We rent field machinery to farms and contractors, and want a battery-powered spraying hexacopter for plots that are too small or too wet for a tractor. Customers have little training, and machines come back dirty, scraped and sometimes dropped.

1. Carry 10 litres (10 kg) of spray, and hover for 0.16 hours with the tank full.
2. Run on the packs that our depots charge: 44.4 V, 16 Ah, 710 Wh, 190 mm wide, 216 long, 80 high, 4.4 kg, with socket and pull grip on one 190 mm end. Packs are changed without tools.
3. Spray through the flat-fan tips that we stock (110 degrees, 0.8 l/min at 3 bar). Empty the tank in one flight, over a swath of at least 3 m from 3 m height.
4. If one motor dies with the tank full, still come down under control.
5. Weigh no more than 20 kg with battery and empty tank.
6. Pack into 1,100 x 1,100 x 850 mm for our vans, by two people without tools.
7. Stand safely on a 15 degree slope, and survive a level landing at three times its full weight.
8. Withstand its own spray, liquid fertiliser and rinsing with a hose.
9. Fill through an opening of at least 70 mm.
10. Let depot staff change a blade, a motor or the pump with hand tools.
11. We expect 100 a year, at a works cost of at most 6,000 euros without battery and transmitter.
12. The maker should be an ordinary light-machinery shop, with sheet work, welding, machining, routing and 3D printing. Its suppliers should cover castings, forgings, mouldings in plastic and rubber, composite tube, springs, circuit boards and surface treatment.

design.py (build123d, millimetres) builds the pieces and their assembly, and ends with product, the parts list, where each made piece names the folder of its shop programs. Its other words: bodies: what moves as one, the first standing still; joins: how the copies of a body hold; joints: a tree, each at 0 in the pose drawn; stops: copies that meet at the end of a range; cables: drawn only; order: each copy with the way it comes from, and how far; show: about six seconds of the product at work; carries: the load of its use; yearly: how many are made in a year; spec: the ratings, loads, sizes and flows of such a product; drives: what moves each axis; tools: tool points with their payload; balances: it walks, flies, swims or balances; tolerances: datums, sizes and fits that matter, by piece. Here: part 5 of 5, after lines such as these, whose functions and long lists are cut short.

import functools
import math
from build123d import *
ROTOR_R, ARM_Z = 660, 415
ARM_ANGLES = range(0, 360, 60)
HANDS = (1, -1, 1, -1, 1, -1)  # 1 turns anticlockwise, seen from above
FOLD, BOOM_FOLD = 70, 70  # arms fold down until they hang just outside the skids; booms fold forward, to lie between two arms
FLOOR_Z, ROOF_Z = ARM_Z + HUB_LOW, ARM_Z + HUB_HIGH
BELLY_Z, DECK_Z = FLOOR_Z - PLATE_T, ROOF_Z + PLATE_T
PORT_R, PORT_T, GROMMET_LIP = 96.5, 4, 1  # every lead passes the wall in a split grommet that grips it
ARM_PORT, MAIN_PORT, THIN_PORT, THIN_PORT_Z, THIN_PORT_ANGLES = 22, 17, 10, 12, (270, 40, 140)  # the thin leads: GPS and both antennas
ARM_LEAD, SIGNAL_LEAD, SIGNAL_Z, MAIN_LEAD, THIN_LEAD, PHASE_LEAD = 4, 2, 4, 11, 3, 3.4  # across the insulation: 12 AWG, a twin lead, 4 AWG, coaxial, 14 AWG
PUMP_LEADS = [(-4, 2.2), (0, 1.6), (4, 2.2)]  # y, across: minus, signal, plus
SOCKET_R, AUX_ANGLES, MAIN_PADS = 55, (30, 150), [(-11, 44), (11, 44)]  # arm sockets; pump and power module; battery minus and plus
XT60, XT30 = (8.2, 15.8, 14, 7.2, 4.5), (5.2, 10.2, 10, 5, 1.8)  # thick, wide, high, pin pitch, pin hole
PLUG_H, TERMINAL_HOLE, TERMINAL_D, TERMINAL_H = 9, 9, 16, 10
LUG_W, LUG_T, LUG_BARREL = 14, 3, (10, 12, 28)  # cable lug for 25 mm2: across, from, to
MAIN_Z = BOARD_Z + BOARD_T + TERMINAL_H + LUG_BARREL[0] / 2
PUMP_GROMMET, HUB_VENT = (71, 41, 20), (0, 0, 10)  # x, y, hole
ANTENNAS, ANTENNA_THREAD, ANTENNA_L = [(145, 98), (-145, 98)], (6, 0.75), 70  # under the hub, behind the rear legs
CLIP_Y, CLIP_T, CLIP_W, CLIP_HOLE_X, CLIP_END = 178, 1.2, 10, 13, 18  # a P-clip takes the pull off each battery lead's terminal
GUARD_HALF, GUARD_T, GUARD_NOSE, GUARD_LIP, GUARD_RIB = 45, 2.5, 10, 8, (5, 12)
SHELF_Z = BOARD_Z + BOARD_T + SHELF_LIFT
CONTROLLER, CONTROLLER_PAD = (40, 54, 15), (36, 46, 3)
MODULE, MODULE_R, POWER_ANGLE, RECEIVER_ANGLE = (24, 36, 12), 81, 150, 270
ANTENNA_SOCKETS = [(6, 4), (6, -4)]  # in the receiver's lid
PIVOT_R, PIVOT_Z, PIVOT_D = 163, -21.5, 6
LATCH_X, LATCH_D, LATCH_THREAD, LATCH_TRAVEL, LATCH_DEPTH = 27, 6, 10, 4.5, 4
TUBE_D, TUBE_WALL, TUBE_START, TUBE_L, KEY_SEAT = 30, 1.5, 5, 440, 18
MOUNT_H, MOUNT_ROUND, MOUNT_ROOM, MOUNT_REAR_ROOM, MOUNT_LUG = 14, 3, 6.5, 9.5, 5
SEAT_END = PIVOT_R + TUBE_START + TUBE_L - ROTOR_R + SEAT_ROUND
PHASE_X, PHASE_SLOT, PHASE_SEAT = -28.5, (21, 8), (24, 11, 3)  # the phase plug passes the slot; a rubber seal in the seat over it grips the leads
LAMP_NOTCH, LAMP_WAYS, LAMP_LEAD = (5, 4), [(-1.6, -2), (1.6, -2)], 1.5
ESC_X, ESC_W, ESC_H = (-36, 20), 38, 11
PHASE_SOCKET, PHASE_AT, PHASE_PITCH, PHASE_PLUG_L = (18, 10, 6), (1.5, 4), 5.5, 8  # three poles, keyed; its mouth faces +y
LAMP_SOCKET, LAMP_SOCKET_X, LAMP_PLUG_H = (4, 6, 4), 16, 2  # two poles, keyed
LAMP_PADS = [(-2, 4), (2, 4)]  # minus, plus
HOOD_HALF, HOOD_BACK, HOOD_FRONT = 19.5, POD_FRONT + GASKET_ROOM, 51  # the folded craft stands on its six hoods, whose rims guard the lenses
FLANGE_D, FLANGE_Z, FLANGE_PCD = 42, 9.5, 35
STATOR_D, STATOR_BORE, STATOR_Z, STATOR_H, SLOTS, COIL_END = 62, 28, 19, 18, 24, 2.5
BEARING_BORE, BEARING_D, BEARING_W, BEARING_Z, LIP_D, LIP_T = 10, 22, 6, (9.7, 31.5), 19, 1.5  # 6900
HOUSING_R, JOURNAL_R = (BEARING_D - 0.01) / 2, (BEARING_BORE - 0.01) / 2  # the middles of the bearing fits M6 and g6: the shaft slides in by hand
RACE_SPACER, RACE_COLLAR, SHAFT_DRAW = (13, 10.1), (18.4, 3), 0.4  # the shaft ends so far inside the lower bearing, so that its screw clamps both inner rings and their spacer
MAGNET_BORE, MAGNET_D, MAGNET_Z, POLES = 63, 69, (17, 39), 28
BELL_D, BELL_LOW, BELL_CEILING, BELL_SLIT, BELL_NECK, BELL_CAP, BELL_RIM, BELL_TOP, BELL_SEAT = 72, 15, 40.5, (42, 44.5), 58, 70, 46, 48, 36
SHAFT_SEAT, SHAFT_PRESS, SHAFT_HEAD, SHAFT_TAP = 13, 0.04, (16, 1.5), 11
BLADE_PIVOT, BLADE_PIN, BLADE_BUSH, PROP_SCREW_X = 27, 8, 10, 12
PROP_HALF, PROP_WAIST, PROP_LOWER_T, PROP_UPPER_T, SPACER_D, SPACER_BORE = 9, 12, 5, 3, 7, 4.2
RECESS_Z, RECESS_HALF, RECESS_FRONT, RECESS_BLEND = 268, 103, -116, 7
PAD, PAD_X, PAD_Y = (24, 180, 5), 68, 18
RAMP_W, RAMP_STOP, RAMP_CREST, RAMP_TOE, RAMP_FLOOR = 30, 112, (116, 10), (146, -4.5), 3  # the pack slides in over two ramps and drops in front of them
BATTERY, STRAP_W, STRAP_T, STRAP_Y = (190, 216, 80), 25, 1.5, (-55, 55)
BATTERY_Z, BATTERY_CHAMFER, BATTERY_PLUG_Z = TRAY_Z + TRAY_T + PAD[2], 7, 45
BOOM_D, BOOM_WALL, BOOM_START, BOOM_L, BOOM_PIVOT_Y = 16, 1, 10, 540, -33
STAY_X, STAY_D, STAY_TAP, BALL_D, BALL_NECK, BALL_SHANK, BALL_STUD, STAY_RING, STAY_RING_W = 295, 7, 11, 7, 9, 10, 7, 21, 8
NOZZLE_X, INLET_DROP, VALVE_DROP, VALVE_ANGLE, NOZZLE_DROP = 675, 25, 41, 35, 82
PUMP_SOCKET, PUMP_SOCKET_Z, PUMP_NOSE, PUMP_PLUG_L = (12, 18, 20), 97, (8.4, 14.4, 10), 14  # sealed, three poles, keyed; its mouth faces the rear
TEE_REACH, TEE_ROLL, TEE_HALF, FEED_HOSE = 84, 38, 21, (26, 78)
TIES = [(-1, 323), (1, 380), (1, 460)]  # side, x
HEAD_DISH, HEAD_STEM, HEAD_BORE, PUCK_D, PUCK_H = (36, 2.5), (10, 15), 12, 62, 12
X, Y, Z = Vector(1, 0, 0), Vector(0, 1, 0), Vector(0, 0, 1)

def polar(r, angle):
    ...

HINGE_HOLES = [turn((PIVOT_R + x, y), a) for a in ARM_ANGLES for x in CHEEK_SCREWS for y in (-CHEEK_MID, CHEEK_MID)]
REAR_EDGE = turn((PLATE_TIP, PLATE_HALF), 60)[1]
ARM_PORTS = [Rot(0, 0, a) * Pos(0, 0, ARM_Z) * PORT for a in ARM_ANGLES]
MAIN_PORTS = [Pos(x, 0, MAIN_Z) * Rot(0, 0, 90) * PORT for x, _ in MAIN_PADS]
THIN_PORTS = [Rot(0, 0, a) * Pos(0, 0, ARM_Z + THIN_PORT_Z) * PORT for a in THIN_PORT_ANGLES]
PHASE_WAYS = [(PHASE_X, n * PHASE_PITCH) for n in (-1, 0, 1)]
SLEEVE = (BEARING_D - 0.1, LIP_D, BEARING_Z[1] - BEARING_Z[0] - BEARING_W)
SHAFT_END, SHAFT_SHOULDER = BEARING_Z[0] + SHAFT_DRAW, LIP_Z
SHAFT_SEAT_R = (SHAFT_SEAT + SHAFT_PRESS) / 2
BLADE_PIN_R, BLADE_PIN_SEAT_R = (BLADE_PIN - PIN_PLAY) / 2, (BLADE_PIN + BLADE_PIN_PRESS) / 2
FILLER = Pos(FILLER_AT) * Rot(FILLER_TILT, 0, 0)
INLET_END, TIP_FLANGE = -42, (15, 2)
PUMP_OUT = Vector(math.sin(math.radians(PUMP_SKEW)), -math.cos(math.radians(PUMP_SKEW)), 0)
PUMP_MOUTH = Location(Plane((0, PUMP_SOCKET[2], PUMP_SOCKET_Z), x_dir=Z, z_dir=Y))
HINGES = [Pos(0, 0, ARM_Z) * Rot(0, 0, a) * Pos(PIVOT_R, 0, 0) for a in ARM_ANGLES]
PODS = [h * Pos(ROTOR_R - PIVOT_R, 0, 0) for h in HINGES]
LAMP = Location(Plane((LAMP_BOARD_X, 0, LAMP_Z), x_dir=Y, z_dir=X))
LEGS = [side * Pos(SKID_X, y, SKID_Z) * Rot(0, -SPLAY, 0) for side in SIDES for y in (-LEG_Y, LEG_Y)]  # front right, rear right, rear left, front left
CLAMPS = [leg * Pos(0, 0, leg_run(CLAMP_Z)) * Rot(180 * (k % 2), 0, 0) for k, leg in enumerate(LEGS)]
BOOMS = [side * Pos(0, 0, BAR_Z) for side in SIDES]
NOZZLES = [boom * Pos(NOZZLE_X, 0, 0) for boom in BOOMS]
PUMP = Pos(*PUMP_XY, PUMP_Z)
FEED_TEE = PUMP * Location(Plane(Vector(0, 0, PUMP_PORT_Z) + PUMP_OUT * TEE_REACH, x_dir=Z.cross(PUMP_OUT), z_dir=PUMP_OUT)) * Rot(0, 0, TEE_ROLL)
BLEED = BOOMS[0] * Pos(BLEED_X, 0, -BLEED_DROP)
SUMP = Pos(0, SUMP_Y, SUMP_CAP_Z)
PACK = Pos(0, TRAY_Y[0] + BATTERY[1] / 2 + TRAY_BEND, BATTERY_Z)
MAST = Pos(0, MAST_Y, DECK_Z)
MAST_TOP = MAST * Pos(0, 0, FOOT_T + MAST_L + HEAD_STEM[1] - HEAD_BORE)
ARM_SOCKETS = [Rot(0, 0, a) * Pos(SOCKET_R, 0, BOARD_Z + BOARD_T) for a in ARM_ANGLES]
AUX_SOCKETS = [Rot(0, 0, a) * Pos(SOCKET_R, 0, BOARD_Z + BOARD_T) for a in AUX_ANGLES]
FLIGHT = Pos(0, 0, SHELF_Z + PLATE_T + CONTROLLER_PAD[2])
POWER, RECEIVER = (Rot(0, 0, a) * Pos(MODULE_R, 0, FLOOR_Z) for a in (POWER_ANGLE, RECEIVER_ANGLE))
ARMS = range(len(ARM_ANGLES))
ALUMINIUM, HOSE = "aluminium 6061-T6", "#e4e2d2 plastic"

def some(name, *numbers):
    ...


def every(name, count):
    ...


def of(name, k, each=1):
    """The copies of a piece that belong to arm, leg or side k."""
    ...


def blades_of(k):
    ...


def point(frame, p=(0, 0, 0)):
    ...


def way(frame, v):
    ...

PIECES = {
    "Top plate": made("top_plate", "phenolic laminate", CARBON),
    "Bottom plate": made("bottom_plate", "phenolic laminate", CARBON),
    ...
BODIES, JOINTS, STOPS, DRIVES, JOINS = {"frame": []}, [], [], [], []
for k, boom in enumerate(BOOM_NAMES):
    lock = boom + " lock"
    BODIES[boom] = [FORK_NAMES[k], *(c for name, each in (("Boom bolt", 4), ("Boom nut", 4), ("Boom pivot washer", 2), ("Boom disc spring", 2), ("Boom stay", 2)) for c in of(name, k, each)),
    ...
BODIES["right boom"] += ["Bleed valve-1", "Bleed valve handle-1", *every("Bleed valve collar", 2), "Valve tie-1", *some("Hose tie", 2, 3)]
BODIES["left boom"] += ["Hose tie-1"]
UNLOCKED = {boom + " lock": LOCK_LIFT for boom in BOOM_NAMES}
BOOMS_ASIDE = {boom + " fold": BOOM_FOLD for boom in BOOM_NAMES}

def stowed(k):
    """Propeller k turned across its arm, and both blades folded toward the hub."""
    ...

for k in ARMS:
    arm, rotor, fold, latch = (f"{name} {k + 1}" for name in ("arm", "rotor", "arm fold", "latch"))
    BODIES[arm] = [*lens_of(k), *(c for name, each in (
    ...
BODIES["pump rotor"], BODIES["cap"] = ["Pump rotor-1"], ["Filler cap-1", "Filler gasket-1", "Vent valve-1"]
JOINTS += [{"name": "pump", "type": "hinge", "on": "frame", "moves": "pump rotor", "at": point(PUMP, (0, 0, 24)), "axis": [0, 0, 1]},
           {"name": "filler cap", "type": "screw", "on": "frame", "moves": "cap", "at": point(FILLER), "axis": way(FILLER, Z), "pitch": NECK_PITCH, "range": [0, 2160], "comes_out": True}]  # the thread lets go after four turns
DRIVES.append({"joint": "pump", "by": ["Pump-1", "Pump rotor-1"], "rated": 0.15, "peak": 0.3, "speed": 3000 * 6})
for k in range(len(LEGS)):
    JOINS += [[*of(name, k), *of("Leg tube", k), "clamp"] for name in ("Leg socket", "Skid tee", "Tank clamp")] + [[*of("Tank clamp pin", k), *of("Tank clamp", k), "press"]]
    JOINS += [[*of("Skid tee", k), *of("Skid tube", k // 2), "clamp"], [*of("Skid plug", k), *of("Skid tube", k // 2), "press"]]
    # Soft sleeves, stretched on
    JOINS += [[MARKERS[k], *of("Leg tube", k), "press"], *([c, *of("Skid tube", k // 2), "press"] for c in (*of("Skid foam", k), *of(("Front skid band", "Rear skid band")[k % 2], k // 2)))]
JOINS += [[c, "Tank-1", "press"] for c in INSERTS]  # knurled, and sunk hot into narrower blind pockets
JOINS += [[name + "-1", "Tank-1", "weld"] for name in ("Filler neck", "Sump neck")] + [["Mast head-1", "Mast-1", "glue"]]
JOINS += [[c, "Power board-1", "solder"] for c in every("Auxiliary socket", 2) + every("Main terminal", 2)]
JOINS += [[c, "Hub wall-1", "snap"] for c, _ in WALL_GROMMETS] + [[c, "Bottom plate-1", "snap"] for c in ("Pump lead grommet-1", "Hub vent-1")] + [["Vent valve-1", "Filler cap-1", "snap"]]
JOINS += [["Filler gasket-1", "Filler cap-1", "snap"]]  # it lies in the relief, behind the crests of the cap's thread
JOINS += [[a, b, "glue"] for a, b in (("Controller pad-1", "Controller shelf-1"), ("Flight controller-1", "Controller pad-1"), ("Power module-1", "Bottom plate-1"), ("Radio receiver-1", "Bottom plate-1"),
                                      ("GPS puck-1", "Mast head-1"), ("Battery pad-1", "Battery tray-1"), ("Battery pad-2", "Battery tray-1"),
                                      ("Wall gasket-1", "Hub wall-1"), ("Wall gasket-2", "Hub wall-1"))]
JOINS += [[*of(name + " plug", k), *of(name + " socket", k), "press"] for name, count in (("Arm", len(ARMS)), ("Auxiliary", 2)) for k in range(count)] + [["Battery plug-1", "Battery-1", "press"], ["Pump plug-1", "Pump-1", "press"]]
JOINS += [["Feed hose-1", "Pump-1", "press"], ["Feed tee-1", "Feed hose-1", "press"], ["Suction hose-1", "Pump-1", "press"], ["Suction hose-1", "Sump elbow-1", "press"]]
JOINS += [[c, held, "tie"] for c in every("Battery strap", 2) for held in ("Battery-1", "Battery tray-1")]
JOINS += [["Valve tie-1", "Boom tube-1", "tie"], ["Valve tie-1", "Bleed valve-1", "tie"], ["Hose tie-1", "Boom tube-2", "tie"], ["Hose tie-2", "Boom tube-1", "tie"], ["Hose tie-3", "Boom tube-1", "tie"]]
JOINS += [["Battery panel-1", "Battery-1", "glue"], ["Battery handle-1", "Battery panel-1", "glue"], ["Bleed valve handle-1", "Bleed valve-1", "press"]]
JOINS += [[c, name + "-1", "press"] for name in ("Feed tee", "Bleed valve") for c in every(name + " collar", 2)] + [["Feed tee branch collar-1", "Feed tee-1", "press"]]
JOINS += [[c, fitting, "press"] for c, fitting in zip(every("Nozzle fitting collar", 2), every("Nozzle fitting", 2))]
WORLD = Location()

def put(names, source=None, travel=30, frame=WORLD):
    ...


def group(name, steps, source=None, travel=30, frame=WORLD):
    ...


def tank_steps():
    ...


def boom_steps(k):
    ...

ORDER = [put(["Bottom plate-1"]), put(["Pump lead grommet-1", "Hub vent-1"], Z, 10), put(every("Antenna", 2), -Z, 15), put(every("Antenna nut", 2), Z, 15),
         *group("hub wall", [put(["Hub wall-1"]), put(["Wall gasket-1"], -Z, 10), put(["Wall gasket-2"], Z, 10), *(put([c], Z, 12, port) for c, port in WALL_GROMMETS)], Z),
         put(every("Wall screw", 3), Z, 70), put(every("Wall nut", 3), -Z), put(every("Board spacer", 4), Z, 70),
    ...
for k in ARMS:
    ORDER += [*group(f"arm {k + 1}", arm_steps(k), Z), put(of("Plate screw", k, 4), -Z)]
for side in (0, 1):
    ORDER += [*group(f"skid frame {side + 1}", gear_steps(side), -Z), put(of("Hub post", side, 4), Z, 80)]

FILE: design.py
ORDER += [put(some("Hub post", 9, 10), Z, 80), put(some("Post screw", 11, 12), -Z),
          put(every("Arm plug", 6) + every("Auxiliary plug", 2), Z, 55),  # the pump's leads hang out of their grommet, and end in a plug of their own
          *group("top plate", [put(["Top plate-1"]), put(["Mast foot-1"], Z), put(every("Mast screw", 4), Z), put(every("Mast nut", 4), -Z), put(["Mast-1"], Z),
                               put(every("Mast set screw", 1), Y, 10), put(["Mast head-1"], Z), put(["GPS puck-1"], Z)], Z),
          put(every("Post screw", 10) + some("Plate screw", *range(len(HINGE_HOLES) + 1, 2 * len(HINGE_HOLES) + 1)), Z),
          *group("pump", [put(["Pump-1", "Pump rotor-1"]), put(["Pump bracket-1"], X), put(every("Pump screw", 4), X)], -X), put(every("Bracket screw", 2), -X), put(["Pump plug-1"], Y, 15),
          put(["Feed hose-1"], PUMP_OUT), put(["Feed tee-1", *every("Feed tee collar", 2), "Feed tee branch collar-1"], PUMP_OUT),
          *group("tank", tank_steps(), -Y, 400), *(put(of(name, k), X, 20, CLAMPS[k]) for k in range(len(LEGS)) for name in ("Tank washer", "Tank screw")),
          *boom_steps(0), *boom_steps(1), put(["Bleed valve-1", "Bleed valve handle-1", *every("Bleed valve collar", 2)], -Z),
          {"put": ["Suction hose-1"], "in_place": "threaded"},  # bent by hand and pushed into its two ports
          {"put": ["Valve tie-1", *every("Hose tie", 3)], "in_place": "tied"},
          *group("cap", [put(["Filler cap-1"]), put(["Filler gasket-1"], -Z, 25, FILLER), put(["Vent valve-1"], Z, 15, FILLER)], Z, 25, FILLER),
          {"put": ["Battery-1", "Battery panel-1", "Battery handle-1"], "path": [[0, 0, RAMP_CREST[1] - PAD[2] + 0.2], [0, 320, 0]]},  # over the ramps, under the slackened straps
          put(["Battery plug-1"], Y)]
for k in ARMS:
    washers = of("Blade washer", k, 4)
    ORDER += [*group(f"propeller hub {k + 1}", [put(of("Propeller lower plate", k)), put(of("Blade pin", k, 2), -Z)], Z),
              put(of("Blade spring", k, 2), Z), put(of("Propeller spacer", k, 2) + washers[0::2], Z),
              *(step for n, copy in enumerate(blades_of(k)) for step in group(f"blade {k + 1}{'ab'[n]}", [put([copy]), put([of("Blade bush", k, 2)[n]], Z, 15)], Z)),
              put(washers[1::2], Z), put(of("Propeller upper plate", k), Z), put(of("Propeller screw", k, 2) + of("Blade pivot screw", k, 2), Z)]


# ---- Cables and hoses ----
def via(body, frame, p, heading):
    return [body, point(frame, p), way(frame, heading)]


def lead(d, finish, *through):
    return {"d": d, "finish": finish, "through": list(through)}


POLES_OF_SUPPLY = ((-1, "black rubber"), (1, "red rubber"))
FLIGHT_PINS, OVER_SHELF = CONTROLLER[2] - 5, SHELF_Z + 27
FOLD_SLACK, FOLD_LOOP = 24.5, (-36, -19.5)  # how deep the loop between wall and tube hangs, and where; it is longer than the folded arm needs
PHASE_LOOPS = [(23, 0, -25), (26.5, -1, -28.5), (28, 2.5, -30)]  # the loop's y and z beside the speed controller, and its x on the way to the seal


def through_port(port, x=0, y=0, inward=False):
    """Straight through a grommet."""
    return [via("frame", port, (x, y, z), -Z if inward else Z) for z in (-2, PORT_T + 2)[::-1 if inward else 1]]


CABLES = []
for k in ARMS:
    h, pod, arm = HINGES[k], PODS[k], f"arm {k + 1}"
    run = lambda y, z: [*through_port(ARM_PORTS[k], y, z), *(via("frame", h, (x, y, z - FOLD_SLACK), X) for x in FOLD_LOOP), via(arm, h, (TUBE_START, y, z), X), via(arm, pod, (SEAT_END - 24, y, z), X)]
    for s, finish in POLES_OF_SUPPLY:
        y = s * XT60[3] / 2
        CABLES.append(lead(ARM_LEAD, finish, via("frame", ARM_SOCKETS[k], (0, y, XT60[2] + PLUG_H), Z), via("frame", h, (SOCKET_R + 14 - PIVOT_R, y, 13), X), *run(y, 0), via(arm, pod, (ESC_X[0], y, -5.5), X)))
    row = 1 if math.sin(math.radians(ARM_ANGLES[k] + 1)) > 0 else -1
    CABLES.append(lead(SIGNAL_LEAD, "grey rubber", via("frame", FLIGHT, (polar(14, ARM_ANGLES[k])[0], 20 * row, FLIGHT_PINS), Z), via("frame", h, (SOCKET_R - PIVOT_R, 0, 28), X), *run(0, SIGNAL_Z),
                       via(arm, pod, (ESC_X[0], 0, -4), X)))
    for n, ((out, z, lane), (x, y)) in enumerate(zip(PHASE_LOOPS, PHASE_WAYS)):
        start, mouth = PHASE_AT[0] + (n - 1) * PHASE_PITCH, PHASE_AT[1] + PHASE_PLUG_L
        CABLES.append(lead(PHASE_LEAD, "black rubber", via(arm, pod, (start, mouth, 0), Y), via(arm, pod, ((start + x) / 2, out, z), -X), via(arm, pod, (lane, y + 11, 0), -Y),
                           via(arm, pod, (x, y, MOUNT_H - PHASE_SEAT[2]), Z), via(arm, pod, (x, y, STATOR_Z - COIL_END), Z)))
    CABLES += [lead(LAMP_LEAD, finish, via(arm, pod, (LAMP_SOCKET_X + LAMP_SOCKET[0] / 2, *through), X), via(arm, pod, (HOOD_BACK, *through), X), via(arm, pod * LAMP, (*at, 0), Z))
               for (_, finish), through, at in zip(POLES_OF_SUPPLY, LAMP_WAYS, LAMP_PADS)]
PUMP_WAY = lambda y: [via("frame", WORLD, (PUMP_GROMMET[0], PUMP_GROMMET[1] + y, FLOOR_Z + 8), -Z), via("frame", WORLD, (PUMP_GROMMET[0], PUMP_GROMMET[1] + y, BELLY_Z - 4), -Z),
                      via("frame", WORLD, (100, 41 + y, 371), X), via("frame", WORLD, (165, 30 + y, 300), (0.4, -0.2, -1)), via("frame", WORLD, (184, 24 + y, 235), -Z),
                      via("frame", WORLD, (176 + y / 2, 28 + y, 185), -Z), via("frame", PUMP * PUMP_MOUTH, (0, y, PUMP_PLUG_L), -Z)]
CLIP_Z, PLUG_Z, BEND_Y = FLOOR_Z + GUARD_T + CLIP_T + MAIN_LEAD / 2, BATTERY_Z + BATTERY_PLUG_Z, REAR_EDGE + GUARD_NOSE / 2
for (s, finish), (x, y), port, (pump_y, pump_d) in zip(POLES_OF_SUPPLY, MAIN_PADS, MAIN_PORTS, PUMP_LEADS[0::2]):
    CABLES += [
        lead(MAIN_LEAD, finish, via("frame", WORLD, (x, y + LUG_BARREL[2], MAIN_Z), Y), *through_port(port), via("frame", WORLD, (x, CLIP_Y - CLIP_W / 2, CLIP_Z), Y), via("frame", WORLD, (x, BEND_Y, CLIP_Z), Y),
             via("frame", WORLD, (x, BEND_Y + (CLIP_Z - PLUG_Z) / 2, (CLIP_Z + PLUG_Z) / 2), -Z), via("frame", WORLD, (x, BEND_Y, PLUG_Z), -Y),
             via("frame", PACK, (x, BATTERY[1] / 2 - 12, BATTERY_PLUG_Z), -Y)),
        lead(pump_d, finish, via("frame", AUX_SOCKETS[0], (0, s * XT30[3] / 2, XT30[2] + PLUG_H), Z), via("frame", AUX_SOCKETS[0], (14, s * XT30[3] / 2, 32), X), *PUMP_WAY(pump_y)),
        lead(2.2, finish, via("frame", AUX_SOCKETS[1], (0, s * XT30[3] / 2, XT30[2] + PLUG_H), Z), via("frame", AUX_SOCKETS[1], (13, s * XT30[3] / 2 - 6, 30), (1, -0.5, 0)),
             via("frame", POWER, (s * 2.5, -12, MODULE[2] - 5), -Z))]
for s, socket, port, port_angle, (x, y) in zip((1, -1), ANTENNA_SOCKETS, THIN_PORTS[1:], THIN_PORT_ANGLES[1:], ANTENNAS):  # along the wall, under the arm leads
    by_wall = [via("frame", Rot(0, 0, RECEIVER_ANGLE + s * a), (89, 0, FLOOR_Z + 20), s * Y) for a in (12, 50, 95)]
    CABLES.append(lead(THIN_LEAD, "black rubber", via("frame", RECEIVER, (*socket, MODULE[2] - 5), Z), *by_wall, via("frame", Rot(0, 0, port_angle - s * 12), (78, 0, ARM_Z + 6), (0, s, 0.6)), *through_port(port),
                       via("frame", WORLD, (x - s * 18, y - 6, ARM_Z), (s, 0.4, -0.8)), via("frame", WORLD, (x, y, BELLY_Z + 8), -Z)))
CABLES += [
    lead(PUMP_LEADS[1][1], "yellow rubber", via("frame", FLIGHT, (10.5, 20, FLIGHT_PINS), Z), via("frame", WORLD, (45, 30, OVER_SHELF), (1, 0.3, 0)), *PUMP_WAY(0)),
    lead(2.5, "grey rubber", via("frame", POWER, (0, 12, MODULE[2] - 5), Z), via("frame", WORLD, (-45, 24, OVER_SHELF), X), via("frame", FLIGHT, (-12, 20, FLIGHT_PINS), -Z)),
    *(lead(1.2, finish, via("frame", RECEIVER, (0, 12 + x, MODULE[2] - 5), Z), via("frame", WORLD, (12 + x, -45, OVER_SHELF), Y), via("frame", FLIGHT, (11 + x, -20, FLIGHT_PINS), -Z))
      for x, finish in ((-1.3, "black rubber"), (0, "red rubber"), (1.3, "white rubber"))),
    lead(THIN_LEAD, "black rubber", via("frame", MAST_TOP, (16, -14, HEAD_DISH[1]), -Z), via("frame", MAST, (7, -6, 85), (-0.1, 0, -1)), via("frame", MAST, (2, -14, 35), (0, -0.3, -1)),
         via("frame", WORLD, (0, -200, DECK_Z), -Z), via("frame", WORLD, (-12, -165, 428), (-0.1, 1, 0)), via("frame", WORLD, (-12, -134, 427), Y),
         *through_port(THIN_PORTS[0], inward=True), via("frame", WORLD, (0, -38, OVER_SHELF), Y), via("frame", FLIGHT, (0, -20, FLIGHT_PINS), -Z))]
HOSE_Z = -(BOOM_D + 8) / 2
HOSES = [
    lead(8, HOSE, via("frame", FEED_TEE, (6 - TEE_HALF, 0, 0), -X), via("frame", FEED_TEE, (-TEE_HALF - 12, 0, 0), -X), via("frame", WORLD, (0, -120, 60), (-1, 0.15, 0)),
         via("frame", WORLD, (-210, -28, 128), (-1, 0.3, 0.6)), via("left boom", BOOMS[1], (STAY_X, 13, -19), (1, -0.3, 0.3)),
         via("left boom", BOOMS[1], (TIES[0][1], 0, HOSE_Z), X), via("left boom", BOOMS[1], (480, 0, HOSE_Z), X),
         via("left boom", NOZZLES[1], (INLET_END - 28, 0, -INLET_DROP), X), via("left boom", NOZZLES[1], (INLET_END - 2, 0, -INLET_DROP), X)),
    lead(8, HOSE, via("frame", FEED_TEE, (TEE_HALF - 6, 0, 0), X), via("frame", FEED_TEE, (TEE_HALF + 12, 0, 0), X), via("right boom", BOOMS[0], (TIES[1][1], 0, HOSE_Z), X),
         via("right boom", BLEED, (-TEE_HALF - 4, 0, 0), X), via("right boom", BLEED, (6 - TEE_HALF, 0, 0), X)),
    lead(8, HOSE, via("right boom", BLEED, (TEE_HALF - 6, 0, 0), X), via("right boom", BLEED, (TEE_HALF + 4, 0, 0), X), via("right boom", BOOMS[0], (TIES[2][1], 0, HOSE_Z), X),
         via("right boom", NOZZLES[0], (INLET_END - 28, 0, -INLET_DROP), X), via("right boom", NOZZLES[0], (INLET_END - 2, 0, -INLET_DROP), X))]


STOWED = {**BOOMS_ASIDE, **{joint: angle for k in ARMS for joint, angle in stowed(k).items()}}
LATCHES, FOLDED = {f"latch {k + 1}": LATCH_TRAVEL for k in ARMS}, {f"arm fold {k + 1}": FOLD for k in ARMS}
FOLDING = [(UNLOCKED, 0.2), ({**STOWED, **LATCHES}, 0.8), (FOLDED, 0.9)]

product = {
    "name": "Agricultural spraying hexacopter drone",
    "yearly": 100,
    "pieces": PIECES,
    "bodies": BODIES,
    "joins": JOINS,
    "joints": JOINTS,
    "stops": STOPS,
    "drives": DRIVES,
    "balances": True,  # it flies
    "tools": [{"on": "Tank-1", "at": [0, 0, RECESS_Z], "payload_kg": 10}],
    # 44.4 V rail: battery, 320 A at most, 80 A hovering -> anti-spark plug (the hard isolator) -> two 4 AWG leads, clipped over the edge guard -> bolted lugs -> power board, coated.
    #   Plug, leads, terminals and board bear the 312 A of all six drives at their peak. The pack's own board guards it against a short; no main fuse can blow in flight.
    #   Each rotor: XT60 -> two 12 AWG leads in the tube, 52 A peak -> 80 A speed controller -> 60 A plug -> three 14 AWG phase leads. No brake, no encoder.
    #   Pump: 5 A fuse, XT30 -> two leads, 1.4 A -> sealed 7.5 A plug, with the signal lead -> the pump's own driver.  Power module: 2 A fuse, XT30 -> two leads.
    # 12 V rail of each speed controller, 35 mA -> plug -> two leads -> lamp board.
    # 5 V rail: power module, 3 A -> flight controller, which feeds GPS puck and radio receiver through their cables.
    # Signals: flight controller -> a twin lead to each speed controller, and one to the pump. The remote's stop switch disarms all motors.
    #   Radio receiver -> two coaxial leads -> the antennas under the hub.
    "cables": CABLES + HOSES,
    "order": ORDER,
    "show": [*({"move": move, "seconds": s} for move, s in FOLDING), *({"move": dict.fromkeys(move, 0), "seconds": s} for move, s in FOLDING[::-1]), {"light": True, "seconds": 0.2},
             {"move": {**{f"rotor {k + 1}": 1800 * HANDS[k] for k in ARMS}, "pump": 1440}, "seconds": 2.5, "steady": True}],
    "carries": [{"on": ["Tank-1"], "newtons": 100}],
    "tolerances": {  # the bearing seats and their stack, the seats that set the air gap, and the press fits
        "Stator post": {"general": "ISO 2768-mK", "datums": [[FLANGE_PCD / 2, 0, FLANGE_Z], [HOUSING_R, 0, BEARING_Z[1]]],
                        "features": [{"at": [HOUSING_R, 0, BEARING_Z[1]], "size": "JS6", "ra": 0.8}, {"at": [STATOR_BORE / 2 - 0.02, 0, STATOR_Z + 9], "size": "js7", "position": 0.04},
                                     {"at": [FLANGE_D / 2, 0, FLANGE_Z + 2], "size": "js8"}]},
        "Motor mount": {"general": "ISO 2768-mK", "features": [{"at": [(FLANGE_D + 0.1) / 2, 0, FLANGE_Z + 2], "size": "JS9"}]},
        "Bearing sleeve": {"general": "ISO 2768-fH", "datums": [[LIP_D / 2 + 0.7, 0, 0]], "features": [{"at": [LIP_D / 2 + 0.7, 0, SLEEVE[2]], "place": 0.05}]},
        "Bearing spacer": {"general": "ISO 2768-fH", "datums": [[sum(RACE_SPACER) / 4, 0, -SLEEVE[2] / 2]], "features": [{"at": [sum(RACE_SPACER) / 4, 0, SLEEVE[2] / 2], "place": 0.05}]},
        "Rotor shaft": {"general": "ISO 2768-mK", "datums": [[BEARING_BORE / 2 + 0.5, 0, SHAFT_SHOULDER], [JOURNAL_R, 0, BEARING_Z[1]]],
                        "features": [{"at": [JOURNAL_R, 0, BEARING_Z[1]], "size": "js6", "ra": 0.8}, {"at": [SHAFT_SEAT_R, 0, BELL_RIM], "size": "js6"}]},
        "Rotor bell": {"general": "ISO 2768-mK", "datums": [[0, PROP_SCREW_X, BELL_TOP], [SHAFT_SEAT / 2, 0, BELL_RIM]],
                       "features": [{"at": [SHAFT_SEAT / 2, 0, BELL_RIM], "size": "H6"}, {"at": [MAGNET_D / 2, 0, STATOR_Z + 9], "size": "JS7", "position": 0.04}]},
        "Blade pin": {"general": "ISO 2768-fH", "features": [{"at": [BLADE_PIN_SEAT_R, 0, PROP_LOWER_T - 2], "size": "js7"}, {"at": [BLADE_PIN_R, 0, PROP_LOWER_T + 4], "size": "js8"}]}},
    # The mass is an estimate: dry, with the battery.
    "spec": {"grams": 17000, "volts": 44.4, "watts": 3500, "run_hours": 0.16, "use": "outdoor",
             "flows": [{"of": "water", "bar": 3, "in": point(SUMP, (0, 0, 3)), "out": point(FEED_TEE, (s * (TEE_HALF - 2), 0, 0)), "bore": 6} for s in (-1, 1)],  # 3 bar only behind the pump; the hoses go on from the tee to the nozzles
             "loads": [{"on": "Motor mount-1", "newtons": 116, "way": [0, 0, 1], "at": point(PODS[0], (0, 0, MOUNT_H))}]},  # the most thrust that one drive is rated for
}
